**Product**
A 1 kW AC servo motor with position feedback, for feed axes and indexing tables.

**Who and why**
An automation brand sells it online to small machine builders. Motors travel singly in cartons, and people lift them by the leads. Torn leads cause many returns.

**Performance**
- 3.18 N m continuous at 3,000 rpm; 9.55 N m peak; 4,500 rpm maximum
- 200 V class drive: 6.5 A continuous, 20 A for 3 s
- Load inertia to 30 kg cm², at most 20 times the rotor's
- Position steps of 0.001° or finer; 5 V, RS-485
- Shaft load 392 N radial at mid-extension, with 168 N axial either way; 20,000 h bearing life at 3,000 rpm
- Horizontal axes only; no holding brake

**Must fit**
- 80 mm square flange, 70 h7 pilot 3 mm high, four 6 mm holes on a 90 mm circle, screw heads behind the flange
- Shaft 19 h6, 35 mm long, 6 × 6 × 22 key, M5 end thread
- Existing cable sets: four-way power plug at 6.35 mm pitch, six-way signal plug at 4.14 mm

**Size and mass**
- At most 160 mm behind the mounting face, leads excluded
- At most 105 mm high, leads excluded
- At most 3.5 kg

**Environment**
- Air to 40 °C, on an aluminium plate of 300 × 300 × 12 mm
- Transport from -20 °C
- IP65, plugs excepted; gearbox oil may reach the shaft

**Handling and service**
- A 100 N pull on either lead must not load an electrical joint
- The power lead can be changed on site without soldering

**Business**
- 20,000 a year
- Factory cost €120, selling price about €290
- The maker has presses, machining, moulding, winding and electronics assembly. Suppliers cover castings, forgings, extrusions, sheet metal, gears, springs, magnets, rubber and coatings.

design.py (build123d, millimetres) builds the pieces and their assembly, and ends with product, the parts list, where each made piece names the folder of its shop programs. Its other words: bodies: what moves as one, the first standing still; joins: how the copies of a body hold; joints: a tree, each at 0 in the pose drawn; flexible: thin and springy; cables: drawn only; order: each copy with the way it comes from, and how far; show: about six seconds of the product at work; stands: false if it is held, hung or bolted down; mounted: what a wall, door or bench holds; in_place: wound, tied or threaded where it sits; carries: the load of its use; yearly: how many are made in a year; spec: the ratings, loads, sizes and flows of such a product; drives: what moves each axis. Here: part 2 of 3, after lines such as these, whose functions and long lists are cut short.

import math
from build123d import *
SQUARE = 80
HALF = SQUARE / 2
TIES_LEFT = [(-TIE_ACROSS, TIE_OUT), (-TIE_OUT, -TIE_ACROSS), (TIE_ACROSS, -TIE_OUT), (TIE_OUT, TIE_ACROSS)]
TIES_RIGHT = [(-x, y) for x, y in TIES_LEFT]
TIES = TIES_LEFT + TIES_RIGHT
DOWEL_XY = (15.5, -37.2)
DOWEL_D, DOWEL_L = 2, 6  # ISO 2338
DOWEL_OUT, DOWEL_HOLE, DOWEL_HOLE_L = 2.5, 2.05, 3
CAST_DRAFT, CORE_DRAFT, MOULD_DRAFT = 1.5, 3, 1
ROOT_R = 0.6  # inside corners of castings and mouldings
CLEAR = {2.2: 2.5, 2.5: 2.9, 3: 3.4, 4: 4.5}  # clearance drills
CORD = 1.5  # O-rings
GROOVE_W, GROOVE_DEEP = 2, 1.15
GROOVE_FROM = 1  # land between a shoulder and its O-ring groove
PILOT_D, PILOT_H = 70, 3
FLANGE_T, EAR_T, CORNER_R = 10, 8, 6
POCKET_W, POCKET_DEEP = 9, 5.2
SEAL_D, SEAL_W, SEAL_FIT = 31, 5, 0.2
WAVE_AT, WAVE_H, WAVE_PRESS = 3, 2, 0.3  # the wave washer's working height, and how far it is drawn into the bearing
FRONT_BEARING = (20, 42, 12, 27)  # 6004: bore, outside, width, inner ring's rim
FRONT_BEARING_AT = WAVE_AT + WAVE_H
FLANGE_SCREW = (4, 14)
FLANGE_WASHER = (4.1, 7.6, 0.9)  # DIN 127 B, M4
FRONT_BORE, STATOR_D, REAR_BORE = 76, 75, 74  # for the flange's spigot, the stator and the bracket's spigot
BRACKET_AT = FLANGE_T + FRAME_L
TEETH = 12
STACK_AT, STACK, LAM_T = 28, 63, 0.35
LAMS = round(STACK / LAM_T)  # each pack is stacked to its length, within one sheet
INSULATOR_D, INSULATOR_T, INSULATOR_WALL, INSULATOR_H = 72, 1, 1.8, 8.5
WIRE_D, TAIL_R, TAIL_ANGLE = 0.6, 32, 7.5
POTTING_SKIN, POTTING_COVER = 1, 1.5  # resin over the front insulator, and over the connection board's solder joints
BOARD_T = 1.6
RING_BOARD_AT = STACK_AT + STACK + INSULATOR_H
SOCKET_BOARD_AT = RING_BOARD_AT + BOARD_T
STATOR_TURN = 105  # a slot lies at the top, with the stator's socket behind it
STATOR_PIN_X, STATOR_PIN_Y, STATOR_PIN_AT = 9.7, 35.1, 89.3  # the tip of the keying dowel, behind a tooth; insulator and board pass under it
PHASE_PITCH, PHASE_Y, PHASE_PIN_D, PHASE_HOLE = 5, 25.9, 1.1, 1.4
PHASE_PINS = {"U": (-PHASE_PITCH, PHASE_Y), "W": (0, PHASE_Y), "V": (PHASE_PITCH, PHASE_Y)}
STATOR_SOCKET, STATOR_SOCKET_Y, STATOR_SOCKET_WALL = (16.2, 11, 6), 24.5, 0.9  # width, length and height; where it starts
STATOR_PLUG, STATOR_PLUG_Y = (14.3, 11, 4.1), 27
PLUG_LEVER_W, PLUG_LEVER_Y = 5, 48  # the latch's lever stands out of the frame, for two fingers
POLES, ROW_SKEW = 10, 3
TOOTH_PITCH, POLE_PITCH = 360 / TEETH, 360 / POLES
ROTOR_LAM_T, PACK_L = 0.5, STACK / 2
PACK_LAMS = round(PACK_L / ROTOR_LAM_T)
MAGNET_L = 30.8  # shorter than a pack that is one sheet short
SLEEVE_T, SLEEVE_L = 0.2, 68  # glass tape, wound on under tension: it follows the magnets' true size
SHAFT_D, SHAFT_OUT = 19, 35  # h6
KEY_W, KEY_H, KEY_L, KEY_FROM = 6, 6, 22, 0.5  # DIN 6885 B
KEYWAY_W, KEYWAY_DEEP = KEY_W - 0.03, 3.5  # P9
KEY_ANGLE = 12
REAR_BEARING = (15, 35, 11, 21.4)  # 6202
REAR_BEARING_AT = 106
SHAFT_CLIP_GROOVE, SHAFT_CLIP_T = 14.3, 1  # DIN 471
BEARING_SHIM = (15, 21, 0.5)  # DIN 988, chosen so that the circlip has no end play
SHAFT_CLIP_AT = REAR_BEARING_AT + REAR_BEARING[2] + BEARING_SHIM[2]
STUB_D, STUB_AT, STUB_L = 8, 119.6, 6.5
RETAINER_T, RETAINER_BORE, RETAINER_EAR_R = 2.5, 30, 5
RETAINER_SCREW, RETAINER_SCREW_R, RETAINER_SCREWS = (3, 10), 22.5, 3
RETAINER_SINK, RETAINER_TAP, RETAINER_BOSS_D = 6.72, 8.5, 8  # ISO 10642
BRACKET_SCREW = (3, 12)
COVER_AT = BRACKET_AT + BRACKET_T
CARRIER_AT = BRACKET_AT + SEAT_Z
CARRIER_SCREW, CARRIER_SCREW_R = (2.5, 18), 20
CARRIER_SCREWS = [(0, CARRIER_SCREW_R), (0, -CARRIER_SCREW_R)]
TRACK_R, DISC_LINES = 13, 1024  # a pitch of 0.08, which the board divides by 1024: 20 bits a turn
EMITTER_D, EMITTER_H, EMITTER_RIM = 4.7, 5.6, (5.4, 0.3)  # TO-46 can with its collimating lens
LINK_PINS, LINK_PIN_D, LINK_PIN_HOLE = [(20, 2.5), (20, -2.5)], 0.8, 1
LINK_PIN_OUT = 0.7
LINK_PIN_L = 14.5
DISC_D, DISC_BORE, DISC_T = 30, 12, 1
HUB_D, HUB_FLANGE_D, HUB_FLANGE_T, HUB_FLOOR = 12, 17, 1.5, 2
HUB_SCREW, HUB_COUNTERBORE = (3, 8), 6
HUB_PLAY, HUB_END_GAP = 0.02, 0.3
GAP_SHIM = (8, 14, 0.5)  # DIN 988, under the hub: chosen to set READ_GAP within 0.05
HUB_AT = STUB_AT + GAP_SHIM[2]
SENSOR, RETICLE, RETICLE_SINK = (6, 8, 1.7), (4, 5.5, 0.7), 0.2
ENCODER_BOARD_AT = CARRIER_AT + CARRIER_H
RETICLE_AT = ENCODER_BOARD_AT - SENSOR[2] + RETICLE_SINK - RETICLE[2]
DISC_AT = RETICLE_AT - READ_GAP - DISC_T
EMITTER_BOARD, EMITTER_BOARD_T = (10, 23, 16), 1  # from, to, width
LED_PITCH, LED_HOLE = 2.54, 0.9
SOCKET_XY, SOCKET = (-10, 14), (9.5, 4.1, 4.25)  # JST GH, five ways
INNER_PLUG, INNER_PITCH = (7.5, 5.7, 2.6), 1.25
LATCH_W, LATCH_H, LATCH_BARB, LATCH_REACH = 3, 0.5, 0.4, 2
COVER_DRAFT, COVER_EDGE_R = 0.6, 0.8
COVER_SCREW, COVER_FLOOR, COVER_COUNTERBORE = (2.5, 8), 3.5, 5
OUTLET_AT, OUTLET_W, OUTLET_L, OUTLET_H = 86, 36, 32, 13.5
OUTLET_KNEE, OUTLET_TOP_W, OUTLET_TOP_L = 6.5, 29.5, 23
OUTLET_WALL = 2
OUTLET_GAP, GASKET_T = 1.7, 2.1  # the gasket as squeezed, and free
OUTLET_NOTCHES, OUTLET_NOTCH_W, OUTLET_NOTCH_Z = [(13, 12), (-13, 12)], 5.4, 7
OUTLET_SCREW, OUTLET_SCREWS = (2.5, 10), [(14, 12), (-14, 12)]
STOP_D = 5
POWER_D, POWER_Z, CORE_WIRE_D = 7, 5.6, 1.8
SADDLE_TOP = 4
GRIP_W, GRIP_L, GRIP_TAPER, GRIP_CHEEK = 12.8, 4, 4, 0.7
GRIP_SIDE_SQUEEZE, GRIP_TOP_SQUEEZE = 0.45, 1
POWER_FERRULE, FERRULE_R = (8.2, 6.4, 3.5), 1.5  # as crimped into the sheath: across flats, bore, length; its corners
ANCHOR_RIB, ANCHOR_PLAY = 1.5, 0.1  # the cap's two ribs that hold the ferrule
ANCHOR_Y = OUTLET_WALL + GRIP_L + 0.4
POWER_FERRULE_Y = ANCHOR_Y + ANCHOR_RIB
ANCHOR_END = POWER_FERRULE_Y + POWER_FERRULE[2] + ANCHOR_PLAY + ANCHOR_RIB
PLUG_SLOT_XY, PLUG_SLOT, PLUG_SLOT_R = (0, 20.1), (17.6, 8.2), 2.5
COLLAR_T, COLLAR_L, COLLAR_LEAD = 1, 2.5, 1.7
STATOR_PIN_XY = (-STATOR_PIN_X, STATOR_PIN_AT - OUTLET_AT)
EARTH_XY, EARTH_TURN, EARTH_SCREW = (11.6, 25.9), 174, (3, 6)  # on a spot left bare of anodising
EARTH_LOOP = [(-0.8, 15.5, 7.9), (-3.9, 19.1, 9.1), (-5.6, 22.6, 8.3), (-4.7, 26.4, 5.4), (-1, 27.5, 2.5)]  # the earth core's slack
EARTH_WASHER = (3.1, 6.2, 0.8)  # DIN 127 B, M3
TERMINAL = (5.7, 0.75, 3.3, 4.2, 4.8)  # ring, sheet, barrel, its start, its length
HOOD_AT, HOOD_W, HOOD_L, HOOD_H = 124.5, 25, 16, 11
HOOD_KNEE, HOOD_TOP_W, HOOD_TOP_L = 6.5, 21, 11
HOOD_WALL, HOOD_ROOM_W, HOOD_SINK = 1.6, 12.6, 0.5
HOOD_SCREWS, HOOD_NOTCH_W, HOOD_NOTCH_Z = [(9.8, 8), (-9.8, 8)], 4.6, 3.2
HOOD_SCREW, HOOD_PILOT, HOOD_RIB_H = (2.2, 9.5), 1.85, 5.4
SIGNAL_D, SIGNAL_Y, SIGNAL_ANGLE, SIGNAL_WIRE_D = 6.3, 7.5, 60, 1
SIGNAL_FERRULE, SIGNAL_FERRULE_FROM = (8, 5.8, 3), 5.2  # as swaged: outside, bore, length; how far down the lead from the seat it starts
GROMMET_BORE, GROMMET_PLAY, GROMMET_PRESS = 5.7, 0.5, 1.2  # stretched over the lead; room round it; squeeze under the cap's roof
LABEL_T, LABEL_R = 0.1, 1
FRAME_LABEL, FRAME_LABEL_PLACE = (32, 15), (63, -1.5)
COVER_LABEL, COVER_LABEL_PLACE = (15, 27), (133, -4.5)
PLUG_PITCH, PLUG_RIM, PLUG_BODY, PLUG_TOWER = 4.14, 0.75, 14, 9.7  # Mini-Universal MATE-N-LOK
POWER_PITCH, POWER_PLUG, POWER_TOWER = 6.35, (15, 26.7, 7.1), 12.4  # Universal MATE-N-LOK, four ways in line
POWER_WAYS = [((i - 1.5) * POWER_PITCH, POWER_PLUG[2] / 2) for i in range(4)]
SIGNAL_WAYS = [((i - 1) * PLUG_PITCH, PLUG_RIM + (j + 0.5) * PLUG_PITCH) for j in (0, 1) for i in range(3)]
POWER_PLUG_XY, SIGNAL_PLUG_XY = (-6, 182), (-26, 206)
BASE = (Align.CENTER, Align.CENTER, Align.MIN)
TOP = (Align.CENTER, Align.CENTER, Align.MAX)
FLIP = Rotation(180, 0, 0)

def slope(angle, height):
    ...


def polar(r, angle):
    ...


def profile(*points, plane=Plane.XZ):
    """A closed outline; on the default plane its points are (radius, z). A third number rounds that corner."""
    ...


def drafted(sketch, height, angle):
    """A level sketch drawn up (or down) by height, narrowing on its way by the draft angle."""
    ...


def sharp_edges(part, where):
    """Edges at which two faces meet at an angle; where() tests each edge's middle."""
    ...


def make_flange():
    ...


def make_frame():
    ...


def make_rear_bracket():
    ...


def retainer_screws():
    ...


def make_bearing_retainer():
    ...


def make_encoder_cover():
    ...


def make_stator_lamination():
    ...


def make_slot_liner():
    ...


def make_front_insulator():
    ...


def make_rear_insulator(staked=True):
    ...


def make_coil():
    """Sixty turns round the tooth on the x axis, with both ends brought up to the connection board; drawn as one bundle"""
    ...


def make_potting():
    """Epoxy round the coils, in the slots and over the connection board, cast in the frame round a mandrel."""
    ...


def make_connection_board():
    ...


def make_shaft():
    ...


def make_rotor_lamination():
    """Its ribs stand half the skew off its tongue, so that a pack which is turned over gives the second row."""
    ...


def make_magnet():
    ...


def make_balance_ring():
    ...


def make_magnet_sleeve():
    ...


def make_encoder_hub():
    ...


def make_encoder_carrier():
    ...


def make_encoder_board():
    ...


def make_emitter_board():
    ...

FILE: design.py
# ---------------------------------------------------------------- outlets

def hood(width, top_width, front, rear, top_rear, foot, knee, top):
    """The form of both outlet caps: upright to the knee, then sloping in at the sides and the rear."""
    lean, w = slope(MOULD_DRAFT, knee - foot), width / 2
    with BuildPart() as form:
        extrude(profile((-w, foot), (w, foot), (w - lean, knee), (top_width / 2, top), (-top_width / 2, top), (lean - w, knee)), amount=2 * rear, both=True)
        extrude(profile((front, foot), (rear, foot), (rear - lean, knee), (top_rear, top), (front + slope(MOULD_DRAFT, top - foot), top), plane=Plane.YZ), amount=width, both=True, mode=Mode.INTERSECT)
    return form.part


def screw_notches(places, width, z, height, draft):
    """Prisms round the screws of a cap, open to its sides."""
    with BuildPart() as notches:
        with BuildSketch(Plane.XY.offset(z)) as plan:
            with Locations(*[(x + math.copysign(5, x), y) for x, y in places]):
                SlotCenterToCenter(10, width)
        add(drafted(plan.sketch, height, draft))
    return notches.part


def grip_wedge(side, top, start, length):
    """The tapered block round the power lead, less side on each flank."""
    foot = GRIP_W / 2 - side
    head = foot - slope(GRIP_TAPER, top)
    with BuildPart() as wedge:
        extrude(profile((-foot, 0), (foot, 0), (head, top, ROOT_R), (-head, top, ROOT_R), plane=Plane.XZ.offset(-start)), amount=length, dir=(0, 1, 0))
    return wedge.part


def grip_cheeks():
    """Two walls behind the cap's front that, with its roof, squeeze the grip onto the lead"""
    with BuildPart() as cheeks:
        with BuildSketch(Plane.XY.offset(OUTLET_H)) as plan:
            Rectangle(GRIP_W + 2 * GRIP_CHEEK + 0.4, ANCHOR_Y + 0.4, align=(Align.CENTER, Align.MIN))
        add(drafted(plan.sketch, OUTLET_GAP - OUTLET_H, MOULD_DRAFT))
        add(grip_wedge(GRIP_SIDE_SQUEEZE, OUTLET_H - OUTLET_WALL, 0, ANCHOR_Y), mode=Mode.SUBTRACT)
    return cheeks.part


def ferrule_pocket(z, height, draft):
    """Room round the power lead's ferrule; its sides keep the flats from turning."""
    across, _, length = POWER_FERRULE
    with BuildSketch(Plane.XY.offset(z)) as plan:
        with Locations((0, POWER_FERRULE_Y + (length + ANCHOR_PLAY) / 2)):
            Rectangle(across + 4 * ANCHOR_PLAY, length + 2 * ANCHOR_PLAY)
    return drafted(plan.sketch, height, draft)


def lead_anchor():
    """Two ribs and two walls under the cap's roof that shut the ferrule in: a pull, push or twist on the lead ends here"""
    with BuildPart() as anchor:
        with BuildSketch(Plane.XY.offset(OUTLET_H)) as plan:
            with Locations((0, ANCHOR_Y - 0.2)):
                Rectangle(POWER_FERRULE[0] + 2 * ANCHOR_RIB + 0.4, ANCHOR_END - ANCHOR_Y + 0.3, align=(Align.CENTER, Align.MIN))
        add(drafted(plan.sketch, OUTLET_GAP - OUTLET_H, COVER_DRAFT))
        add(ferrule_pocket(OUTLET_GAP, OUTLET_H - OUTLET_WALL - OUTLET_GAP, COVER_DRAFT), mode=Mode.SUBTRACT)
    return anchor.part


def power_cap_room():
    wall = OUTLET_WALL
    with BuildPart() as room:
        add(hood(OUTLET_W - 2 * wall, OUTLET_TOP_W - 1.4 * wall, wall, OUTLET_L - wall, OUTLET_TOP_L - 0.4 * wall, OUTLET_GAP, OUTLET_KNEE - 0.5, OUTLET_H - wall))
        add(screw_notches(OUTLET_NOTCHES, OUTLET_NOTCH_W + 1.7 * wall, OUTLET_H, OUTLET_GAP - OUTLET_H, MOULD_DRAFT), mode=Mode.SUBTRACT)
        fillet(sharp_edges(room.part, lambda point: point.Z > OUTLET_GAP + 0.1), ROOT_R)
        add(grip_cheeks(), mode=Mode.SUBTRACT)
        add(lead_anchor(), mode=Mode.SUBTRACT)
        with BuildSketch(Plane.XZ.offset(1)):  # the lead's slot
            with Locations((0, POWER_Z)):
                Circle(POWER_D / 2 + 0.1)
            Polygon((-POWER_D / 2 - 0.2, OUTLET_GAP), (POWER_D / 2 + 0.2, OUTLET_GAP), (POWER_D / 2 + 0.1, POWER_Z), (-POWER_D / 2 - 0.1, POWER_Z), align=None)
        extrude(amount=-ANCHOR_END - 2)
    return room.part


def make_power_cap():
    with BuildPart() as cap:
        add(hood(OUTLET_W, OUTLET_TOP_W, 0, OUTLET_L, OUTLET_TOP_L, OUTLET_GAP, OUTLET_KNEE, OUTLET_H))
        fillet([e for e in cap.edges() if e.center().Z > OUTLET_GAP + 0.1], 0.5)
        add(power_cap_room(), mode=Mode.SUBTRACT)
        add(screw_notches(OUTLET_NOTCHES, OUTLET_NOTCH_W + 0.2, OUTLET_H, OUTLET_NOTCH_Z - OUTLET_H, MOULD_DRAFT), mode=Mode.SUBTRACT)
        with Locations(*OUTLET_SCREWS):  # stops that limit the gasket's squeeze
            Cone(STOP_D / 2 - 0.05, STOP_D / 2, OUTLET_GAP, align=BASE)
            Cone(CLEAR[OUTLET_SCREW[0]] / 2, CLEAR[OUTLET_SCREW[0]] / 2 + 0.1, OUTLET_NOTCH_Z, align=BASE, mode=Mode.SUBTRACT)
    return cap.part


def on_power_lead(y):
    """A place on the power lead's axis, with z along it to the rear and x upright."""
    return Plane(origin=(0, y, POWER_Z), x_dir=(0, 0, 1), z_dir=(0, 1, 0)).location


def make_power_gasket():
    ring, _, barrel, start, length = TERMINAL
    with BuildPart() as gasket:
        with BuildSketch():
            with Locations((0, OUTLET_L / 2)):
                RectangleRounded(OUTLET_W, OUTLET_L, 0.5)
            with Locations(*OUTLET_SCREWS):
                Circle(STOP_D / 2 + 0.05, mode=Mode.SUBTRACT)
            with Locations(Location(EARTH_XY, EARTH_TURN)):  # window for the earth terminal
                Circle(ring / 2 + 0.8, mode=Mode.SUBTRACT)
                with Locations(((start + length + 4) / 2, 0)):
                    SlotCenterToCenter(start + length + 4, barrel + 0.9, mode=Mode.SUBTRACT)
            with Locations(STATOR_PIN_XY):  # the stator's dowel locates the gasket
                Circle(DOWEL_D / 2, mode=Mode.SUBTRACT)
        extrude(amount=GASKET_T)
        with Locations(on_power_lead(POWER_FERRULE_Y)):  # the ferrule's bed
            add(make_power_ferrule(), mode=Mode.SUBTRACT)
        Box(POWER_D + 0.2, OUTLET_WALL + 0.2, SADDLE_TOP, align=(Align.CENTER, Align.MIN, Align.MIN))  # the saddle in the cap's slot
        add(grip_wedge(0, OUTLET_H - OUTLET_WALL + GRIP_TOP_SQUEEZE, OUTLET_WALL + 0.2, GRIP_L))
        with BuildSketch(Plane.XZ):
            with Locations((0, POWER_Z)):
                Circle(POWER_D / 2)
        extrude(amount=-OUTLET_WALL - GRIP_L - 1, mode=Mode.SUBTRACT)
        with BuildSketch(Plane((*PLUG_SLOT_XY, 0))):  # the collar that lines the frame's slot
            RectangleRounded(*PLUG_SLOT, PLUG_SLOT_R)
        extrude(amount=-COLLAR_L)
        with BuildSketch(Plane((*PLUG_SLOT_XY, 0))):
            RectangleRounded(*[size - 2 * COLLAR_T for size in PLUG_SLOT], PLUG_SLOT_R - COLLAR_T)
        extrude(amount=COLLAR_L, both=True, mode=Mode.SUBTRACT)
        with BuildSketch(Plane((*PLUG_SLOT_XY, GASKET_T))):  # its lead-in, deepest where the cores turn down
            with Locations((0, COLLAR_T - COLLAR_LEAD)):
                RectangleRounded(*PLUG_SLOT, PLUG_SLOT_R)
        extrude(amount=-COLLAR_LEAD, taper=45, mode=Mode.SUBTRACT)
    return gasket.part


def on_signal_lead(distance):
    """A place on the encoder lead's slanted way through its outlet, with z along it, outward."""
    return Location((0, SIGNAL_Y, 0), (90 - SIGNAL_ANGLE, 0, 0)) * Pos(0, 0, distance)


def hood_coring():
    """Four pockets that core out the encoder cap's corners from below."""
    x, y = HOOD_SCREWS[0]
    with BuildSketch() as plan:
        with Locations((0, y)), GridLocations(2 * x - 1.4, 10.2, 2, 2):
            RectangleRounded(3.4, 2.8, 0.8)
    return drafted(plan.sketch, HOOD_KNEE, MOULD_DRAFT)


def hood_inside(clear=0, more=0):
    return hood(HOOD_ROOM_W - 2 * clear, HOOD_ROOM_W - 2 * clear - 0.4, HOOD_WALL + clear, HOOD_L - HOOD_WALL - clear, HOOD_TOP_L - 0.6 - clear, 0, HOOD_KNEE - 0.6, HOOD_H - HOOD_WALL + more)


def encoder_cap_window():
    """The opening for the lead in the cap's upper front edge."""
    end = SIGNAL_Y - slope(90 - SIGNAL_ANGLE, HOOD_H - HOOD_WALL) + 0.7
    with BuildPart() as window:
        with BuildSketch(Plane.XY.offset(HOOD_H + 0.5)) as plan:
            with Locations((0, end - 4)):
                SlotCenterToCenter(8, SIGNAL_D + 0.7, rotation=90)
        add(drafted(plan.sketch, -HOOD_H + 3, MOULD_DRAFT))
    return window.part


def make_encoder_cap():
    with BuildPart() as cap:
        add(hood(HOOD_W, HOOD_TOP_W, 0, HOOD_L, HOOD_TOP_L, 0, HOOD_KNEE, HOOD_H))
        fillet([e for e in cap.edges() if e.center().Z > 0.1], 0.5)
        add(hood_inside(), mode=Mode.SUBTRACT)
        add(hood_coring(), mode=Mode.SUBTRACT)
        add(encoder_cap_window(), mode=Mode.SUBTRACT)
        add(screw_notches(HOOD_SCREWS, HOOD_NOTCH_W + 0.3, HOOD_H, HOOD_NOTCH_Z - HOOD_H, MOULD_DRAFT), mode=Mode.SUBTRACT)
        with Locations(*HOOD_SCREWS):
            Cone(CLEAR[HOOD_SCREW[0]] / 2, CLEAR[HOOD_SCREW[0]] / 2 + 0.05, HOOD_NOTCH_Z, align=BASE, mode=Mode.SUBTRACT)
    return cap.part


def make_encoder_grommet():
    """The cap presses it onto the seat round the cover's slot, and onto the lead."""
    with BuildPart() as grommet:
        add(hood_inside(GROMMET_PLAY, GROMMET_PRESS))
        with Locations(on_signal_lead(0)):
            Cylinder(GROMMET_BORE / 2, 4 * HOOD_H, mode=Mode.SUBTRACT)
    return grommet.part


def make_label(size):
    with BuildPart() as label:
        with BuildSketch():
            RectangleRounded(*size, LABEL_R)
        extrude(amount=LABEL_T)
    return label.part


def make_frame_label():
    return make_label(FRAME_LABEL)


def make_cover_label():
    return make_label(COVER_LABEL)


# ---------------------------------------------------------------- bought

def make_socket_screw(d, length):
    head, key = {2.5: (4.5, 2), 3: (5.5, 2.5), 4: (7, 3)}[d]  # ISO 4762
    with BuildPart() as screw:
        revolve(profile((0, -length), (0.38 * d, -length), (d / 2, 0.12 * d - length), (d / 2, 0), (head / 2, 0), (head / 2, 0.9 * d), (head / 2 - 0.1 * d, d), (0, d)), Axis.Z)
        with BuildSketch(Plane.XY.offset(d)):
            RegularPolygon(key / 2, 6, major_radius=False)
        extrude(amount=-0.55 * d, mode=Mode.SUBTRACT)
    return screw.part


def make_pan_screw(d, length, head, high, point):
    with BuildPart() as screw:
        revolve(profile((0, -length), (d / 2 - min(point, 0.4 * d), -length), (d / 2, point - length), (d / 2, 0), (head / 2, 0), (head / 2, 0.45 * high), (0.3 * head, high), (0, high)), Axis.Z)
        with BuildSketch(Plane.XY.offset(high)):
            Rectangle(0.5 * head, 0.12 * head)
            Rectangle(0.12 * head, 0.5 * head)
        extrude(amount=-0.55 * high, mode=Mode.SUBTRACT)
    return screw.part


def make_spring_washer(bore, outside, thickness):
    with BuildPart() as washer:
        Cylinder(outside / 2, thickness, align=BASE)
        Cylinder(bore / 2, 3 * thickness, mode=Mode.SUBTRACT)
        with Locations(Location((outside / 2, 0, thickness / 2), (30, 0, 0))):
            Box(0.6 * outside, 0.3, 4 * thickness, mode=Mode.SUBTRACT)
    return washer.part


def make_pin(d, length, end=0.2):
    with BuildPart() as pin:
        Cylinder(d / 2, length, align=BASE)
        chamfer(pin.edges().filter_by(GeomType.CIRCLE), end)
    return pin.part


def make_key():
    with BuildPart() as key:
        Box(KEY_W, KEY_H, KEY_L, align=(Align.CENTER, Align.MIN, Align.MIN))
        chamfer(key.edges(), 0.3)
    return key.part


def make_inner_ring(bore, outside, width, rim):
    with BuildPart() as ring:
        revolve(profile((bore / 2, 0), (rim / 2, 0), (rim / 2, width), (bore / 2, width)), Axis.Z)
    return ring.part


def make_outer_ring(bore, outside, width, rim):
    """The outer ring with its balls and both seals, which lie 0.3 inside its faces."""
    inner, land = rim / 2 + 0.1, outside / 2 - 0.16 * (outside - bore)
    with BuildPart() as ring:
        revolve(profile((inner, 0.3), (land, 0.3), (land, 0), (outside / 2, 0), (outside / 2, width), (land, width), (land, width - 0.3), (inner, width - 0.3)), Axis.Z)
    return ring.part


def make_wave_washer():
    outside, bore, t = 41.6, 35, 0.5
    wave = (WAVE_H + WAVE_PRESS - t) / 2
    rims = [Edge.make_spline([(*polar(d / 2, a), wave + wave * math.cos(math.radians(3 * a))) for a in range(0, 360, 10)], periodic=True) for d in (bore, outside)]
    with BuildPart() as washer:
        extrude(Face.make_surface_from_curves(*rims), amount=t, dir=(0, 0, 1))
    return washer.part


def make_countersunk_screw(d, length):
    head, key = RETAINER_SINK / 2, 2  # ISO 10642
    with BuildPart() as screw:
        revolve(profile((0, -length), (0.4 * d, -length), (d / 2, 0.1 * d - length), (d / 2, d / 2 - head), (head, 0), (0, 0)), Axis.Z)
        with BuildSketch():
            RegularPolygon(key / 2, 6, major_radius=False)
        extrude(amount=-0.44 * d, mode=Mode.SUBTRACT)
    return screw.part


def make_shim(bore, outside, thickness):
    with BuildPart() as shim:
        Cylinder(outside / 2, thickness, align=BASE)
        Hole(bore / 2 + 0.02)
    return shim.part


def make_power_ferrule():
    """A brass ring, crimped to a hexagon that bites into the lead's sheath."""
    across, bore, length = POWER_FERRULE
    with BuildPart() as ferrule:
        with BuildSketch() as section:
            RegularPolygon(across / 2, 6, major_radius=False)
            fillet(section.vertices(), FERRULE_R)
            Circle(bore / 2, mode=Mode.SUBTRACT)
        extrude(amount=length)
    return ferrule.part


def make_encoder_ferrule():
    """A brass ring, swaged down into the lead's sheath."""
    outside, bore, length = SIGNAL_FERRULE
    with BuildPart() as ferrule:
        Cylinder(outside / 2, length, align=BASE)
        Hole(bore / 2)
    return ferrule.part


def make_shaft_circlip():
    inner, lug, b, hole, wide, gap = SHAFT_CLIP_GROOVE / 2, 3.6, 2.2, 1.7, 3.4, 3.3  # DIN 471, 15 x 1
    across = (gap + wide) / 2
    down = math.sqrt((inner + lug - hole) ** 2 - across ** 2)
    with BuildPart() as ring:
        with BuildSketch() as flat:
            with Locations((0, 0.2 * b)):
                Circle(inner + 0.8 * b)
            with Locations((-across, -0.6 * inner), (across, -0.6 * inner)):
                Rectangle(wide, inner + lug, align=(Align.CENTER, Align.MAX))
            Circle(inner + lug, mode=Mode.INTERSECT)
            Circle(inner, mode=Mode.SUBTRACT)
            Rectangle(gap, inner + 2 * lug, align=(Align.CENTER, Align.MAX), mode=Mode.SUBTRACT)
            fillet(flat.vertices(), 0.15 * b)
            with Locations((-across, -down), (across, -down)):
                Circle(hole / 2, mode=Mode.SUBTRACT)
        extrude(amount=SHAFT_CLIP_T)
    return ring.part


def make_o_ring(bore):
    """Fits a spigot for that bore."""
    with BuildPart() as ring:
        Torus((bore - CORD) / 2, CORD / 2)
    return ring.part


def make_shaft_seal():
    """Its open side, at z = 0, faces the oil of the driven gearbox."""
    r, out, w = SHAFT_D / 2, (SEAL_D + SEAL_FIT) / 2, SEAL_W
    with BuildPart() as seal:
        revolve(profile((out - 0.3, 0), (out, 0.3), (out, w - 0.4), (out - 0.4, w), (r + 0.9, w), (r + 0.9, w - 1.4), (r - 0.1, 1.2), (r + 0.4, 0.4), (r + 1.8, 0.4), (r + 1.8, w - 1.4),
                        (out - 2.2, w - 1.4), (out - 2, 0.2), (out - 1.8, 0)), Axis.Z)
    return seal.part


def make_seal_spring():
    with BuildPart() as spring:
        with Locations((0, 0, 1.2)):
            Torus(SHAFT_D / 2 + 2.1, 0.32)
    return spring.part


def make_code_disc():
    with BuildPart() as disc:
        with BuildSketch():
            Circle(DISC_D / 2)
            Circle(DISC_BORE / 2, mode=Mode.SUBTRACT)
        extrude(amount=DISC_T)
    return disc.part


def make_emitter():
    rim, rim_t = EMITTER_RIM
    with BuildPart() as led:
        Cylinder(rim / 2, rim_t, align=BASE)
        Cylinder(EMITTER_D / 2, EMITTER_H - 1.1, align=BASE)
        with Locations((0, 0, EMITTER_H)):  # the lens
            Sphere(EMITTER_D / 2 - 0.05, align=TOP)
        with GridLocations(0, LED_PITCH, 1, 2):
            Cylinder(0.23, EMITTER_BOARD_T + LINK_PIN_OUT, align=TOP)
    return led.part


def make_photo_array():
    with BuildPart() as sensor:
        Box(*SENSOR, align=TOP)
        with Locations((0, 0, -SENSOR[2])):  # its window
            Box(*RETICLE[:2], RETICLE_SINK, align=BASE, mode=Mode.SUBTRACT)
    return sensor.part


def make_reticle():
    with BuildPart() as reticle:
        Box(*RETICLE, align=BASE)
    return reticle.part


def make_stator_socket():
    """Stands on the connection board and opens toward +y; the groove in its mouth keys the plug, and the window takes its latch."""
    (width, length, high), wall = STATOR_SOCKET, STATOR_SOCKET_WALL
    ahead = (Align.CENTER, Align.MIN, Align.MIN)
    with BuildPart() as socket:
        with Locations((0, STATOR_SOCKET_Y, POTTING_COVER)):
            Box(width, length, high, align=ahead)
        with Locations((0, STATOR_SOCKET_Y + length - 3)):  # its foot, which the resin takes in
            Box(PHASE_PITCH, 2, POTTING_COVER, align=ahead)
        with Locations(*[(x, y, POTTING_COVER) for x, y in PHASE_PINS.values()]):
            Cylinder(PHASE_PIN_D / 2, POTTING_COVER + BOARD_T + LINK_PIN_OUT, align=TOP)
        with Locations((0, STATOR_PLUG_Y, POTTING_COVER + wall)):
            Box(width - 2 * wall, length, high - 2 * wall, align=ahead, mode=Mode.SUBTRACT)
            with Locations((PHASE_PITCH, 0)):
                Box(1.2, length, high - 2 * wall + LATCH_H, align=ahead, mode=Mode.SUBTRACT)
            with Locations((0, LATCH_REACH)):
                Box(LATCH_W + 0.2, LATCH_REACH + 0.1, high, align=ahead, mode=Mode.SUBTRACT)
    return socket.part


def make_stator_plug():
    """Its nose is at y = 0; the cores enter at its other end, beside the latch's lever."""
    width, length, high = STATOR_PLUG
    ahead, mouth = (Align.CENTER, Align.MIN, Align.MIN), STATOR_SOCKET_Y + STATOR_SOCKET[1] - STATOR_PLUG_Y
    with BuildPart() as plug:
        Box(width, length, high, align=ahead)
        with Locations((PHASE_PITCH, 0)):  # the key
            Box(1, mouth, high + LATCH_H, align=ahead)
        extrude(profile((LATCH_REACH, high), (2 * LATCH_REACH, high), (2 * LATCH_REACH, high + LATCH_BARB), plane=Plane.YZ), amount=LATCH_W / 2, both=True)
        with Locations((0, mouth + 0.2, high - 0.4)):
            Box(PLUG_LEVER_W, PLUG_LEVER_Y - STATOR_PLUG_Y - mouth - 0.2, 1.3, align=ahead)
        with BuildSketch(Plane.XZ.offset(-length)):
            with Locations((0, high / 2)), GridLocations(PHASE_PITCH, 0, len(PHASE_PINS), 1):
                Rectangle(3.4, 2.6)
        extrude(amount=2.5, mode=Mode.SUBTRACT)
    return plug.part


def make_board_socket():
    """Opens toward +y; the step in its mouth keys the plug, and the window takes its latch."""
    width, length, high = SOCKET
    with BuildPart() as socket:
        Box(width, length, high, align=BASE)
        with Locations((0, 0.9 - length / 2, 0.6)):
            Box(INNER_PLUG[0], length, INNER_PLUG[2], align=(Align.CENTER, Align.MIN, Align.MIN), mode=Mode.SUBTRACT)
            Box(LATCH_W, length, INNER_PLUG[2] + LATCH_H, align=(Align.CENTER, Align.MIN, Align.MIN), mode=Mode.SUBTRACT)
            Box(LATCH_W, LATCH_REACH + 0.1, high, align=(Align.CENTER, Align.MIN, Align.MIN), mode=Mode.SUBTRACT)
    return socket.part


def make_inner_plug():
    width, length, high = INNER_PLUG
    with BuildPart() as plug:
        Box(width, length, high, align=(Align.CENTER, Align.MIN, Align.MIN))
        latch = high + LATCH_H
        extrude(profile((0, high), (length, high), (length, latch), (LATCH_REACH, latch), (LATCH_REACH, latch + LATCH_BARB), (0, latch), plane=Plane.YZ), amount=LATCH_W / 2, both=True)
        with BuildSketch(Plane.XZ.offset(-length)):
            with Locations((0, high / 2)), GridLocations(INNER_PITCH, 0, 5, 1):
                Rectangle(SIGNAL_WIRE_D, 1.2)
        extrude(amount=1.5, mode=Mode.SUBTRACT)
    return plug.part


def make_earth_terminal():
    ring, sheet, barrel, start, length = TERMINAL
    with BuildPart() as terminal:
        with BuildSketch():
            Circle(ring / 2)
            Rectangle(start + 0.6, 0.85 * barrel, align=(Align.MIN, Align.CENTER))
            Circle(1.6, mode=Mode.SUBTRACT)
        extrude(amount=sheet)
        with BuildSketch(Plane.YZ.offset(start)):
            with Locations((0, barrel / 2 + 0.05)):
                Circle(barrel / 2)
                Circle(CORE_WIRE_D / 2, mode=Mode.SUBTRACT)
        extrude(amount=length)
    return terminal.part


def make_power_plug():
    """The cores enter at x = 0; the keyed towers and both latches point to +x."""
    length, width, high = POWER_PLUG
    with BuildPart() as plug:
        Box(length, width, high, align=(Align.MIN, Align.CENTER, Align.MIN))
        with BuildSketch(Plane.YZ.offset(length)):
            with Locations(*POWER_WAYS):
                Circle(2.7)
                Circle(1.9, mode=Mode.SUBTRACT)
            with Locations((POWER_WAYS[0][0], high / 2 + 2.3)):  # the flat that keys it
                Rectangle(4, 1, align=(Align.CENTER, Align.MIN), mode=Mode.SUBTRACT)
        extrude(amount=POWER_TOWER)
        with BuildSketch(Plane.YZ):
            with Locations(*POWER_WAYS):
                Circle(2.2)
        extrude(amount=4, mode=Mode.SUBTRACT)
        latch = [(10, 0), (13, 0), (13, 1.5), (21, 1.5), (21, 0.5), (24, 2), (24, 2.7), (4, 2.7), (4, 1.5), (10, 1.5)]
        for side in (-1, 1):
            extrude(profile(*[(x, side * (width / 2 + y)) for x, y in latch], plane=Plane.XY.offset(high / 2)), amount=2, both=True)
    return plug.part


def make_encoder_plug():
    """The cores enter at x = 0; the keyed towers and the latch point to +x."""
    width, high = len(SIGNAL_WAYS) / 2 * PLUG_PITCH + 2 * PLUG_RIM, 2 * (PLUG_PITCH + PLUG_RIM)
    with BuildPart() as plug:
        Box(PLUG_BODY, width, high, align=(Align.MIN, Align.CENTER, Align.MIN))
        with BuildSketch(Plane.YZ.offset(PLUG_BODY)) as towers:
            with Locations(*SIGNAL_WAYS):
                Rectangle(3.5, 3.5)
            chamfer(towers.vertices().group_by(Axis.Y)[0], 0.8)
            with Locations(*SIGNAL_WAYS):
                Circle(1.1, mode=Mode.SUBTRACT)
        extrude(amount=PLUG_TOWER)
        with BuildSketch(Plane.YZ):
            with Locations(*SIGNAL_WAYS):
                Circle(1.4)
        extrude(amount=3, mode=Mode.SUBTRACT)
        extrude(profile((8, high), (10.5, high), (10.5, high + 1.6), (18, high + 1.6), (18, high + 0.6), (20.5, high + 2), (20.5, high + 2.7), (3, high + 2.7), (3, high + 1.6), (8, high + 1.6)), amount=1.8, both=True)
    return plug.part


# ---------------------------------------------------------------- assembly

MOTOR = Plane(origin=(0, 0, HALF), x_dir=(-1, 0, 0), z_dir=(0, 1, 0)).location
POWER_OUTLET = Location((0, OUTLET_AT, SQUARE))
ENCODER_OUTLET = Location((0, HOOD_AT, SQUARE - HOOD_SINK))
STATOR_PLUG_AT = SOCKET_BOARD_AT + POTTING_COVER + (STATOR_SOCKET[2] - STATOR_PLUG[2]) / 2
MAGNET_TURNS = [KEY_ANGLE + (row - 0.5) * ROW_SKEW + i * POLE_PITCH for row in (0, 1) for i in range(POLES)]
PLUG_AT = ENCODER_BOARD_AT + BOARD_T + 0.6
PLUG_XY = (SOCKET_XY[0], SOCKET_XY[1] + 0.9 - SOCKET[1] / 2)


def at(station, xy=(0, 0), turn=0):
    """A place on the motor's axis, or beside it."""
    return MOTOR * Location((*xy, station), (0, 0, turn))


def on_side(station, up, lean=0, inset=0):
    """A place on the right-hand side of the body."""
    return Plane(origin=(HALF - inset, station, HALF + up), x_dir=(-slope(lean, 1), 1, 0), z_dir=(1, slope(lean, 1), 0)).location


if __name__ == "__main__":
    stator_lamination, rotor_lamination, liner, coil, magnet = make_stator_lamination(), make_rotor_lamination(), make_slot_liner(), make_coil(), make_magnet()
    balance_ring, dowel, washer, rear_o_ring = make_balance_ring(), make_pin(DOWEL_D, DOWEL_L), make_spring_washer(*FLANGE_WASHER), make_o_ring(REAR_BORE)
    flange_screw, bracket_screw, cover_screw = make_socket_screw(*FLANGE_SCREW), make_socket_screw(*BRACKET_SCREW), make_socket_screw(*COVER_SCREW)
    carrier_screw, outlet_screw, hood_screw = make_socket_screw(*CARRIER_SCREW), make_socket_screw(*OUTLET_SCREW), make_pan_screw(*HOOD_SCREW, 4.2, 1.8, 1.7)
    link_pin, retainer_screw = make_pin(LINK_PIN_D, LINK_PIN_L, 0.1), make_countersunk_screw(*RETAINER_SCREW)
    turned_over = Pos(0, 0, ROTOR_LAM_T) * Rotation(0, 180, 0)

    groove = GROOVE_FROM + GROOVE_W / 2
    assembly = Compound(children=[
        at(FLANGE_T) * make_frame(),  # Frame-1
        at(0) * make_flange(),  # Flange-1
        at(BRACKET_AT) * make_rear_bracket(),  # Rear bracket-1
        at(COVER_AT) * make_encoder_cover(),  # Encoder cover-1
        *[at(POCKET_DEEP - FLANGE_WASHER[2], p) * FLIP * flange_screw for p in TIES],  # Flange screw
        *[at(POCKET_DEEP - FLANGE_WASHER[2], p) * washer for p in TIES],  # Spring washer
        *[at(COVER_AT, p) * bracket_screw for p in TIES_LEFT],  # Bracket screw
        *[at(COVER_AT + COVER_FLOOR, p) * cover_screw for p in TIES_RIGHT],  # Cover screw
        at(FLANGE_T - DOWEL_OUT, DOWEL_XY) * dowel,  # Dowel-1
        at(BRACKET_AT + DOWEL_OUT - DOWEL_L, DOWEL_XY) * dowel,  # Dowel-2
        POWER_OUTLET * Pos(*STATOR_PIN_XY, STATOR_PIN_Y - HALF) * dowel,  # Dowel-3
        at(FLANGE_T + groove) * make_o_ring(FRONT_BORE),  # Front O-ring-1
        *[at(y) * rear_o_ring for y in (BRACKET_AT - groove, COVER_AT + groove)],  # Rear O-ring
        at(-PILOT_H) * make_shaft_seal(),  # Shaft seal-1
        at(-PILOT_H) * make_seal_spring(),  # Seal spring-1
        at(WAVE_AT) * make_wave_washer(),  # Wave washer-1
        at(FRONT_BEARING_AT) * make_outer_ring(*FRONT_BEARING),  # Front bearing outer ring-1
        at(FRONT_BEARING_AT) * make_inner_ring(*FRONT_BEARING),  # Front bearing inner ring-1
        at(REAR_BEARING_AT) * make_outer_ring(*REAR_BEARING),  # Rear bearing outer ring-1
        at(REAR_BEARING_AT) * make_inner_ring(*REAR_BEARING),  # Rear bearing inner ring-1
        at(REAR_BEARING_AT) * FLIP * make_bearing_retainer(),  # Bearing retainer-1
        *[at(REAR_BEARING_AT - RETAINER_T, p) * FLIP * retainer_screw for p in retainer_screws()],  # Retainer screw
        at(REAR_BEARING_AT + REAR_BEARING[2]) * make_shim(*BEARING_SHIM),  # Bearing shim-1
        at(SHAFT_CLIP_AT) * make_shaft_circlip(),  # Shaft circlip-1
        *[at(STACK_AT + i * LAM_T, turn=STATOR_TURN) * stator_lamination for i in range(LAMS)],  # Stator lamination
        *[at(STACK_AT - INSULATOR_T, turn=STATOR_TURN + (i + 0.5) * TOOTH_PITCH) * liner for i in range(TEETH)],  # Slot liner
        at(STACK_AT, turn=STATOR_TURN) * FLIP * make_front_insulator(),  # Front insulator-1
        at(STACK_AT + STACK, turn=STATOR_TURN) * make_rear_insulator(),  # Rear insulator-1
        *[at(STACK_AT, turn=STATOR_TURN + i * TOOTH_PITCH) * coil for i in range(TEETH)],  # Coil
        at(RING_BOARD_AT, turn=STATOR_TURN) * make_connection_board(),  # Connection board-1
        at(SOCKET_BOARD_AT) * make_stator_socket(),  # Stator socket-1
        at(STACK_AT, turn=STATOR_TURN) * make_potting(),  # Potting-1
        at(0, turn=KEY_ANGLE) * make_shaft(),  # Shaft-1
        at(KEY_FROM - SHAFT_OUT, turn=KEY_ANGLE) * Pos(0, SHAFT_D / 2 - KEYWAY_DEEP) * make_key(),  # Key-1
        *[at(STACK_AT + i * ROTOR_LAM_T, turn=KEY_ANGLE) * (turned_over if i >= PACK_LAMS else Pos()) * rotor_lamination for i in range(2 * PACK_LAMS)],  # Rotor lamination
        *[at(STACK_AT + i // POLES * (STACK - MAGNET_L), turn=turn) * magnet for i, turn in enumerate(MAGNET_TURNS)],  # Magnet
        at(STACK_AT) * FLIP * balance_ring,  # Balance ring-1
        at(STACK_AT + STACK) * balance_ring,  # Balance ring-2
        at(STACK_AT + (STACK - SLEEVE_L) / 2) * make_magnet_sleeve(),  # Magnet sleeve-1
        at(STUB_AT) * make_shim(*GAP_SHIM),  # Gap shim-1
        at(HUB_AT, turn=KEY_ANGLE) * make_encoder_hub(),  # Encoder hub-1
        at(STUB_AT + STUB_L + HUB_END_GAP + HUB_FLOOR) * make_socket_screw(*HUB_SCREW),  # Hub screw-1
        at(DISC_AT) * make_code_disc(),  # Code disc-1
        at(CARRIER_AT) * make_encoder_carrier(),  # Encoder carrier-1
        at(CARRIER_AT - EMITTER_BOARD_T) * make_emitter_board(),  # Emitter board-1
        at(CARRIER_AT, (TRACK_R, 0)) * make_emitter(),  # Emitter-1
        *[at(CARRIER_AT - EMITTER_BOARD_T - LINK_PIN_OUT, p) * link_pin for p in LINK_PINS],  # Link pin
        at(ENCODER_BOARD_AT) * make_encoder_board(),  # Encoder board-1
        at(ENCODER_BOARD_AT, (TRACK_R, 0)) * make_photo_array(),  # Photodiode array-1
        at(RETICLE_AT, (TRACK_R, 0)) * make_reticle(),  # Reticle-1
        at(ENCODER_BOARD_AT + BOARD_T, SOCKET_XY) * make_board_socket(),  # Board socket-1
        at(PLUG_AT, PLUG_XY) * make_inner_plug(),  # Inner plug-1
        *[at(ENCODER_BOARD_AT + BOARD_T, p) * carrier_screw for p in CARRIER_SCREWS],  # Carrier screw
        POWER_OUTLET * make_power_gasket(),  # Power gasket-1
        POWER_OUTLET * on_power_lead(POWER_FERRULE_Y) * make_power_ferrule(),  # Power ferrule-1
        at(STATOR_PLUG_AT, (0, STATOR_PLUG_Y)) * make_stator_plug(),  # Stator plug-1
        POWER_OUTLET * make_power_cap(),  # Power cap-1
        *[POWER_OUTLET * Pos(*p, OUTLET_NOTCH_Z) * outlet_screw for p in OUTLET_SCREWS],  # Power cap screw
        POWER_OUTLET * Location(EARTH_XY, EARTH_TURN) * make_earth_terminal(),  # Earth terminal-1
        POWER_OUTLET * Pos(*EARTH_XY, TERMINAL[1]) * make_spring_washer(*EARTH_WASHER),  # Earth washer-1
        POWER_OUTLET * Pos(*EARTH_XY, TERMINAL[1] + EARTH_WASHER[2]) * make_pan_screw(*EARTH_SCREW, 5.6, 2.4, 0.35),  # Earth screw-1
        ENCODER_OUTLET * on_signal_lead(-SIGNAL_FERRULE_FROM) * FLIP * make_encoder_ferrule(),  # Encoder ferrule-1
        ENCODER_OUTLET * make_encoder_grommet(),  # Encoder grommet-1
        ENCODER_OUTLET * make_encoder_cap(),  # Encoder cap-1
        *[ENCODER_OUTLET * Pos(*p, HOOD_NOTCH_Z) * hood_screw for p in HOOD_SCREWS],  # Encoder cap screw
        on_side(*FRAME_LABEL_PLACE) * make_frame_label(),  # Frame label-1
        on_side(*COVER_LABEL_PLACE, COVER_DRAFT, slope(COVER_DRAFT, COVER_LABEL_PLACE[0] - COVER_AT)) * make_cover_label(),  # Cover label-1
        Pos(*POWER_PLUG_XY) * make_power_plug(),  # Power plug-1
        Pos(*SIGNAL_PLUG_XY) * make_encoder_plug(),  # Encoder plug-1
    ])


def copies(name, count, first=1):
    return [f"{name}-{i}" for i in range(first, first + count)]


def made(material, finish, **more):
    return {"material": material, "finish": finish, **more}


def screw(size, standard="ISO4762", patch=True):
    """Screws that have no spring washer are locked by a patch on their thread."""
    return {"bought": f"{standard} M{size[0]}x{size[1]}" + " with locking patch" * patch, "finish": "blackened steel"}


def lead(d, finish, *points):
    """A cable through points, each with its direction or without."""
    return {"d": d, "finish": finish, "through": [["housing", *(p if len(p) == 2 else [p])] for p in points]}


def world(station, xy):
    return (-xy[0], station, HALF + xy[1])


FRONT, REAR, DOWN, UP, RIGHT = (0, -1, 0), (0, 1, 0), (0, 0, -1), (0, 0, 1), (1, 0, 0)
STATOR_PACK, ROTOR_PACK = copies("Stator lamination", LAMS), copies("Rotor lamination", 2 * PACK_LAMS)
ROTOR_PACKS = {"front pack": ROTOR_PACK[:PACK_LAMS], "rear pack": ROTOR_PACK[PACK_LAMS:]}
COILS, LINERS, MAGNETS = copies("Coil", TEETH), copies("Slot liner", TEETH), copies("Magnet", 2 * POLES)
SCANNER = "encoder photodiode array with bonded reticle for 1024 lines at R13, differential sine and cosine, 3.3 V, 125 C"
SEAL = "rotary shaft seal 19 x 31 x 5, type A, FKM, with garter spring"  # a size of the motor trade, outside DIN 3760
POWER_START = (0, OUTLET_AT + ANCHOR_END - 1, SQUARE + POWER_Z)
SIGNAL_WAY = (0, -math.cos(math.radians(SIGNAL_ANGLE)), math.sin(math.radians(SIGNAL_ANGLE)))
POWER_END = (POWER_PLUG_XY[0] - 20, POWER_PLUG_XY[1], POWER_PLUG[2] / 2 + 1)
SIGNAL_END = (SIGNAL_PLUG_XY[0] - 12, SIGNAL_PLUG_XY[1], PLUG_RIM + PLUG_PITCH)
POWER_CORES = ["red plastic", "black plastic", "white plastic", "green plastic"]  # U, W, V, and earth, which is green and yellow
SHEATH_END = -SIGNAL_FERRULE_FROM - SIGNAL_FERRULE[2] - 0.3  # how far the encoder lead reaches through its seat
SIGNAL_CORES = ["white plastic", "black plastic", "#7ec8f0 plastic", "#7a3fa0 plastic", "grey plastic"]  # +5 V, 0 V, PS, /PS, shield


def along_signal(distance, across=0):
    return tuple(Vector(across, HOOD_AT + SIGNAL_Y, SQUARE - HOOD_SINK) + Vector(SIGNAL_WAY) * distance)


def stacked(pack):
    """The steps that lay a pack in its jig, where it is pressed to length and baked."""
    return [{"put": pack[:1]}, *[{"put": [lamination], "from": REAR, "travel": 5} for lamination in pack[1:]]]


def outward(angle):
    """The way from the axis, at that angle round the motor."""
    x, y = polar(1, angle)
    return (-x, 0, y)


def phase_core(i, pin):
    """From the end of the power lead's sheath, in a quarter turn, down into the stator's plug."""
    across, up = polar(1.6, 90 * i)
    start = (across, POWER_START[1], POWER_START[2] - up)
    way = world(STATOR_PLUG_AT + STATOR_PLUG[2] / 2, (pin[0], STATOR_PLUG_Y + STATOR_PLUG[1] - 1))
    middle = tuple(a + (b - a) * share for a, b, share in zip(start, way, (0.45, 0.72, 0.28)))
    return lead(CORE_WIRE_D, POWER_CORES[i], (start, REAR), middle, (way, DOWN))


def earth_core():
    """Twice as long as the phases, in a loop round the plug's lever: it is the last to go taut."""
    x, y, z = POWER_START
    barrel = POWER_OUTLET * Location(EARTH_XY, EARTH_TURN) * Pos(TERMINAL[3] + TERMINAL[4], 0, TERMINAL[2] / 2 + 0.05)
    loop = [tuple((POWER_OUTLET * Pos(*point)).position) for point in EARTH_LOOP]
    return lead(CORE_WIRE_D, POWER_CORES[3], ((x, y, z + 1.6), REAR), *loop, (tuple(barrel.position), (*polar(1, EARTH_TURN + 180), 0)))


def signal_core(i):
    """From the end of the encoder lead's sheath, inside the cover, to the inner plug."""
    across = (i - 2) * SIGNAL_WIRE_D
    way = world(PLUG_AT + INNER_PLUG[2] / 2, (PLUG_XY[0] - (i - 2) * INNER_PITCH, PLUG_XY[1] + INNER_PLUG[1] - 1))
    return lead(SIGNAL_WIRE_D, SIGNAL_CORES[i], (along_signal(SHEATH_END, across), tuple(-v for v in SIGNAL_WAY)), (way, DOWN))


def plug_cores(d, finishes, end, plug, ways):
    """From the end of a sheath to the ways of its plug."""
    return [lead(d, finish, ((end[0], end[1] + 2 * across / ways[-1][0], end[2] + 0.4 * (up - end[2])), RIGHT), ((plug[0] + 2.5, plug[1] + across, up), RIGHT)) for finish, (across, up) in zip(finishes, ways)]


PIECES = {
    "Frame": made("aluminium 6082-T6", "satin aluminium"),  # the shrunk-in stator strains its recesses to 174 MPa at -20 C
    "Flange": made("aluminium A380", "aluminium"),
    "Rear bracket": made("aluminium A380", "aluminium"),
    "Encoder cover": made("PBT-GF30 V0", "black plastic"),
    "Stator lamination": made("electrical steel M270-35A", "grey steel"),  # both steels come from the mill with bonding varnish on them
    "Slot liner": made("PPSU", "ivory plastic", flexible=True),  # for 180 C
    "Front insulator": made("PPS-GF40", "black plastic"),
    "Rear insulator": made("PPS-GF40", "black plastic", set=True),
    "Connection board": made("FR4", "green"),
    "Shaft": made("steel C45", "bright steel"),
    "Rotor lamination": made("electrical steel M400-50A", "grey steel"),
    "Balance ring": made("brass C260", "brass"),
    "Bearing retainer": made("steel DC01", "zinc steel"),
    "Encoder hub": made("stainless steel 430", "stainless steel"),  # grows with heat almost as the glass does
    "Encoder carrier": made("PPS-GF40", "black plastic"),
    "Emitter board": made("FR4", "green"),
    "Encoder board": made("FR4", "green"),
    "Power gasket": made("silicone", "white plastic"),
    "Power cap": made("PBT-GF30 V0", "black plastic"),
    "Encoder grommet": made("rubber NBR", "black rubber"),
    "Encoder cap": made("PBT-GF30 V0", "black plastic"),
    "Frame label": made("PET", "light grey plastic"),
    "Cover label": made("PET", "white plastic"),
}

product = {
    "name": "AC servo motor, 80 mm flange, 1 kW",
    "yearly": 20000,
    "pieces": {
        **{name: {"folder": name.lower().replace(" ", "_"), **piece} for name, piece in PIECES.items()},
        # the wire, the resin and the tape are bought; the maker winds and casts them in place
        "Coil": {"bought": f"enamelled copper winding wire {WIRE_D} mm, class 180, 60 turns", "material": "copper", "finish": "copper", "grams": 23.5},
        "Potting": {"bought": "filled epoxy potting resin, class F, 1 W/m K", "material": "epoxy", "finish": "black plastic", "grams": 105},
        "Magnet sleeve": {"bought": f"epoxy-impregnated glass banding tape, class H, wound {SLEEVE_T} thick", "material": "glass fibre", "finish": "ivory plastic", "grams": 3.6},
        "Magnet": {"bought": "sintered NdFeB arc magnet N40SH, 11.7 x 3.5 x 30.8, nickel-plated", "material": "NdFeB", "finish": "nickel", "grams": 8},
        "Flange screw": screw(FLANGE_SCREW, patch=False),
        "Bracket screw": screw(BRACKET_SCREW),
        "Cover screw": screw(COVER_SCREW),
        "Retainer screw": screw(RETAINER_SCREW, "ISO10642"),
        "Hub screw": screw(HUB_SCREW),
        "Carrier screw": screw(CARRIER_SCREW),
        "Power cap screw": screw(OUTLET_SCREW),
        "Earth screw": {**screw(EARTH_SCREW, "ISO7045", patch=False), "finish": "zinc steel"},
        "Encoder cap screw": {"bought": f"TAPPING {HOOD_SCREW[0]}x{HOOD_SCREW[1]}", "finish": "blackened steel"},
        "Spring washer": {"bought": "spring lock washer M4, DIN 127 B, 4.1 x 7.6 x 0.9", "material": "spring steel", "finish": "blackened steel", "grams": 0.19},
        "Earth washer": {"bought": "spring lock washer M3, DIN 127 B, 3.1 x 6.2 x 0.8", "material": "spring steel", "finish": "zinc steel", "grams": 0.11},
        "Dowel": {"bought": f"ISO2338 {DOWEL_D}x{DOWEL_L}"},
        "Key": {"bought": "square-ended parallel key DIN6885 B 6 x 6 x 22, steel C45", "material": "steel C45", "finish": "grey steel", "grams": 6.2},
        "Front O-ring": {"bought": f"ORING {FRONT_BORE - 3}x{CORD}"},
        "Rear O-ring": {"bought": f"ORING {REAR_BORE - 3}x{CORD}"},
        "Shaft seal": {"bought": SEAL, "material": "rubber FKM", "finish": "black rubber", "grams": 5},
        "Seal spring": {"bought": SEAL, "material": "stainless spring steel 301", "finish": "bright steel", "grams": 0.2},
        "Wave washer": {"bought": "wave spring washer for bearing 6004, 41.6 x 35 x 0.5, free height 4, 75 N at 2", "material": "spring steel", "finish": "bright steel", "grams": 1.6, "flexible": True},
        "Front bearing outer ring": {"bought": "BEARING 6004"},
        "Front bearing inner ring": {"bought": "BEARING 6004"},
        "Rear bearing outer ring": {"bought": "BEARING 6202"},
        "Rear bearing inner ring": {"bought": "BEARING 6202"},
        "Bearing shim": {"bought": "shim ring 15 x 21 x 0.5, steel, DIN 988", "material": "steel strip, cold rolled", "finish": "steel", "grams": 0.67},
        "Gap shim": {"bought": "shim ring 8 x 14 x 0.5, steel, DIN 988", "material": "steel strip, cold rolled", "finish": "steel", "grams": 0.41},
        "Shaft circlip": {"bought": "shaft circlip DIN 471 15 x 1, groove 14.3 x 1.1", "material": "spring steel", "finish": "blackened spring steel", "grams": 0.7},
        "Code disc": {"bought": f"chrome-on-glass encoder code disc 30 x 12 x 1, {DISC_LINES} lines with index and commutation tracks", "material": "glass", "finish": "clear", "grams": 1.5},
        "Emitter": {"bought": "point-source infrared encoder LED with collimating lens, TO-46, 850 nm, parallel beam 4.3 wide within 2 degrees, 50 mA, 125 C", "material": "steel", "finish": "gold", "grams": 0.3},
        "Photodiode array": {"bought": SCANNER, "material": "ceramic", "finish": "gold", "grams": 0.3},
        "Reticle": {"bought": SCANNER, "material": "glass", "finish": "black plastic", "grams": 0.04},
        "Link pin": {"bought": f"tinned copper link pin {LINK_PIN_D} x {LINK_PIN_L}", "material": "copper", "finish": "tin", "grams": 0.06},
        "Board socket": {"bought": "JST GH side-entry socket, 5 ways, SM05B-GHS-TB, 105 C", "material": "PA6", "finish": "ivory plastic", "grams": 0.2},
        "Inner plug": {"bought": "JST GH plug, 5 ways, GHR-05V-S, with crimp contacts", "material": "PBT-GF30", "finish": "white plastic", "grams": 0.1},
        "Stator socket": {"bought": "keyed side-entry power socket for boards, 3 ways, 5 mm pitch, 2.8 mm blades, 400 V 20 A, 150 C", "material": "PPS-GF40", "finish": "ivory plastic", "grams": 1.8},
        "Stator plug": {"bought": "keyed latching power plug, 3 ways, 5 mm pitch, with crimp contacts for 2.8 mm blades, 400 V 20 A, 150 C", "material": "PBT-GF30", "finish": "ivory plastic", "grams": 1.3},
        "Power ferrule": {"bought": "brass crimp ferrule for a 7 mm sheath, 3.5 long", "material": "brass C260", "finish": "brass", "grams": 0.75},
        "Encoder ferrule": {"bought": "brass swage ferrule for a 6.3 mm sheath, 3 long", "material": "brass C260", "finish": "brass", "grams": 0.6},
        "Earth terminal": {"bought": "bare crimp ring terminal M3, 0.5-1.5 mm2", "material": "copper, tinned", "finish": "tin", "grams": 0.42},
        "Power plug": {"bought": "Universal MATE-N-LOK plug, 4 ways, 600 V 19 A, with crimp pins", "material": "PA6", "finish": "ivory plastic", "grams": 5},
        "Encoder plug": {"bought": "Mini-Universal MATE-N-LOK plug, 6 ways, with crimp pins", "material": "PA6", "finish": "ivory plastic", "grams": 3},
    },
    "bodies": {
        "housing": ["Frame-1"],
        "rotor": ["Shaft-1", "Key-1", *ROTOR_PACK, *MAGNETS, *copies("Balance ring", 2), "Magnet sleeve-1", "Front bearing inner ring-1", "Rear bearing inner ring-1",
                  "Bearing shim-1", "Shaft circlip-1", "Gap shim-1", "Encoder hub-1", "Hub screw-1", "Code disc-1"],
    },
    "joins": [
        *[[a, b, "glue"] for pack in (STATOR_PACK, *ROTOR_PACKS.values()) for a, b in zip(pack, pack[1:])],  # their bonding varnish, baked in the stacking jig
        *[[lamination, "Frame-1", "press"] for lamination in STATOR_PACK],  # the warmed frame shrinks onto the bonded pack
        *[[copy, "Shaft-1", "press"] for copy in (*ROTOR_PACK, *copies("Balance ring", 2), "Front bearing inner ring-1", "Rear bearing inner ring-1", "Key-1")],
        *[[magnet, f"Balance ring-{1 + i // POLES}", "glue"] for i, magnet in enumerate(MAGNETS)],
        *[["Magnet sleeve-1", ring, "glue"] for ring in copies("Balance ring", 2)],  # by the tape's own resin
        *[[copy, "Connection board-1", "solder"] for copy in (*COILS, "Stator socket-1")],
        ["Rear insulator-1", "Connection board-1", "stake"],
        *[["Potting-1", copy, "glue"] for copy in ("Frame-1", "Front insulator-1", "Rear insulator-1", *COILS)],  # the resin is cast round them and bonds to them
        ["Dowel-3", "Frame-1", "press"],
        ["Stator plug-1", "Stator socket-1", "snap"],
        ["Shaft seal-1", "Flange-1", "press"],
        ["Shaft circlip-1", "Shaft-1", "snap"],
        ["Code disc-1", "Encoder hub-1", "glue"],  # on the hub's flange only, with an elastic adhesive that light cures
        ["Emitter board-1", "Encoder carrier-1", "glue"],
        ["Emitter-1", "Emitter board-1", "solder"],
        *[[pin, board, "solder"] for pin in copies("Link pin", 2) for board in ("Emitter board-1", "Encoder board-1")],
        ["Photodiode array-1", "Encoder board-1", "solder"],
        ["Board socket-1", "Encoder board-1", "solder"],
        ["Inner plug-1", "Board socket-1", "snap"],
        ["Frame label-1", "Frame-1", "glue"],
        ["Cover label-1", "Encoder cover-1", "glue"],
    ],
    "joints": [{"name": "shaft", "type": "hinge", "on": "housing", "moves": "rotor", "at": [0, 0, HALF], "axis": FRONT}],
    # with the magnets at 100 C the air gap gives 3.30 N m at 5.5 A and 9.78 N m at 17.5 A, of which iron, seal and bearings take 0.1; 3000 rpm rated, 4500 at most
    # rated on an aluminium plate 300 x 300 x 12 in air of 40 C: 100 W of losses, frame and encoder 89 C, winding 114 C, insulation class F
    "drives": [{"joint": "shaft", "by": ["Coil-1", "Magnet-1"], "rated": 3.18, "peak": 9.55, "speed": 27000, "brake": False}],
    # Rails, both from the servo drive in its cabinet, which also holds the fuses, the overload trip, torque-off, the stop circuit and the dynamic brake:
    #   three phases, 200 V class, 5.5 A rated, 17.5 A for 3 s: power plug (19 A), power lead 4 x 0.75 mm2, stator plug and socket (20 A), connection board, twelve coils in star
    #   earth: the lead's fourth core, to its own screw on the frame
    #   5 V, 0.12 A: encoder plug, encoder lead with an RS-485 pair and shield, inner plug, encoder board, link pins, emitter board
    # The motor has no brake and no fan.
    "cables": [
        lead(POWER_D, "black rubber", (POWER_START, FRONT), ((0, OUTLET_AT - 1, POWER_START[2]), FRONT), (-6, 69, 85), (-22, 60.5, 83.5), (-41, 66, 79.5), (-58, 84, 72.5), (-73, 104, 64), (-81, 123, 57),
             (-80, 141, 50.5), (-71, 158, 43), (-57, 173, 26), (-43, 180, 10), (POWER_END, RIGHT)),
        lead(SIGNAL_D, "black rubber", (along_signal(SHEATH_END), SIGNAL_WAY), (along_signal(10), SIGNAL_WAY), (-3.5, 107, 99.5), (-17, 87, 98), (-36, 74, 90.5), (-57, 74, 80), (-76, 88, 66.5), (-87, 110, 54),
             (-90, 136, 44), (-87, 161, 36.5), (-79, 183, 30), (-63, 199.5, 16), (SIGNAL_END, RIGHT)),
        *[phase_core(i, pin) for i, pin in enumerate(PHASE_PINS.values())],
        earth_core(),
        *[signal_core(i) for i in range(len(SIGNAL_CORES))],
        *plug_cores(CORE_WIRE_D, POWER_CORES, POWER_END, POWER_PLUG_XY, POWER_WAYS),
        *plug_cores(SIGNAL_WIRE_D, SIGNAL_CORES, SIGNAL_END, SIGNAL_PLUG_XY, SIGNAL_WAYS),
    ],
    "order": [
        {"put": ["Frame-1"]},
        {"put": ["Dowel-3"], "from": UP, "travel": 10},
        {"group": "stator", "steps": [
            *stacked(STATOR_PACK),
            {"put": LINERS, "from": REAR, "travel": 70},
            {"put": ["Front insulator-1"], "from": FRONT, "travel": 10},
            {"put": ["Rear insulator-1"], "from": REAR, "travel": 10},
            {"put": COILS, "in_place": "wound"},
            {"group": "ring board", "steps": [{"put": ["Connection board-1"]}, {"put": ["Stator socket-1"], "from": REAR, "travel": 5}]},
            {"put": ["@ring board"], "from": REAR, "travel": 10},
        ]},
        {"put": ["@stator"], "from": FRONT, "travel": 100},
        {"put": ["Potting-1"], "in_place": "poured"},
        {"put": ["Dowel-1"], "from": FRONT, "travel": 10},
        {"put": ["Dowel-2"], "from": REAR, "travel": 10},
        {"group": "rotor", "steps": [
            {"put": ["Shaft-1"]},
            {"put": ["Balance ring-1"], "from": REAR, "travel": 105},
            *[{"group": name, "steps": stacked(pack)} for name, pack in ROTOR_PACKS.items()],
            # rings and packs go on warm, each in one stroke; the magnets are bonded last, so that no press bears on them
            {"put": ["@front pack"], "from": REAR, "travel": 105},
            {"put": ["@rear pack"], "from": REAR, "travel": 70},
            {"put": ["Balance ring-2"], "from": REAR, "travel": 40},
            *[{"put": [magnet], "from": outward(turn), "travel": 10} for magnet, turn in zip(MAGNETS, MAGNET_TURNS)],
            {"put": ["Magnet sleeve-1"], "in_place": "wound"},
            {"put": ["Front bearing inner ring-1", "Front bearing outer ring-1"], "from": FRONT, "travel": 60},
            {"group": "bracket", "steps": [
                {"put": ["Rear bracket-1"]},
                {"put": ["Rear bearing inner ring-1", "Rear bearing outer ring-1"], "from": FRONT, "travel": 20},
                {"put": ["Bearing retainer-1"], "from": FRONT, "travel": 10},
                {"put": copies("Retainer screw", RETAINER_SCREWS), "from": FRONT, "travel": 15},
                {"put": ["Rear O-ring-1"], "from": FRONT, "travel": 15},
                {"put": ["Rear O-ring-2"], "from": REAR, "travel": 10},
            ]},
            {"put": ["@bracket"], "from": REAR, "travel": 30},
            {"put": ["Bearing shim-1"], "from": REAR, "travel": 15},
            {"put": ["Shaft circlip-1"], "from": REAR, "travel": 15},
        ]},
        {"put": ["@rotor"], "from": REAR, "travel": 160},
        {"put": copies("Bracket screw", 4), "from": REAR, "travel": 20},
        {"group": "front", "steps": [
            {"put": ["Flange-1"]},
            {"put": ["Front O-ring-1"], "from": REAR, "travel": 10},
            {"put": ["Wave washer-1"], "from": REAR, "travel": 20},
        ]},
        {"put": ["@front"], "from": FRONT, "travel": 60},
        {"put": copies("Spring washer", 8), "from": FRONT, "travel": 15},
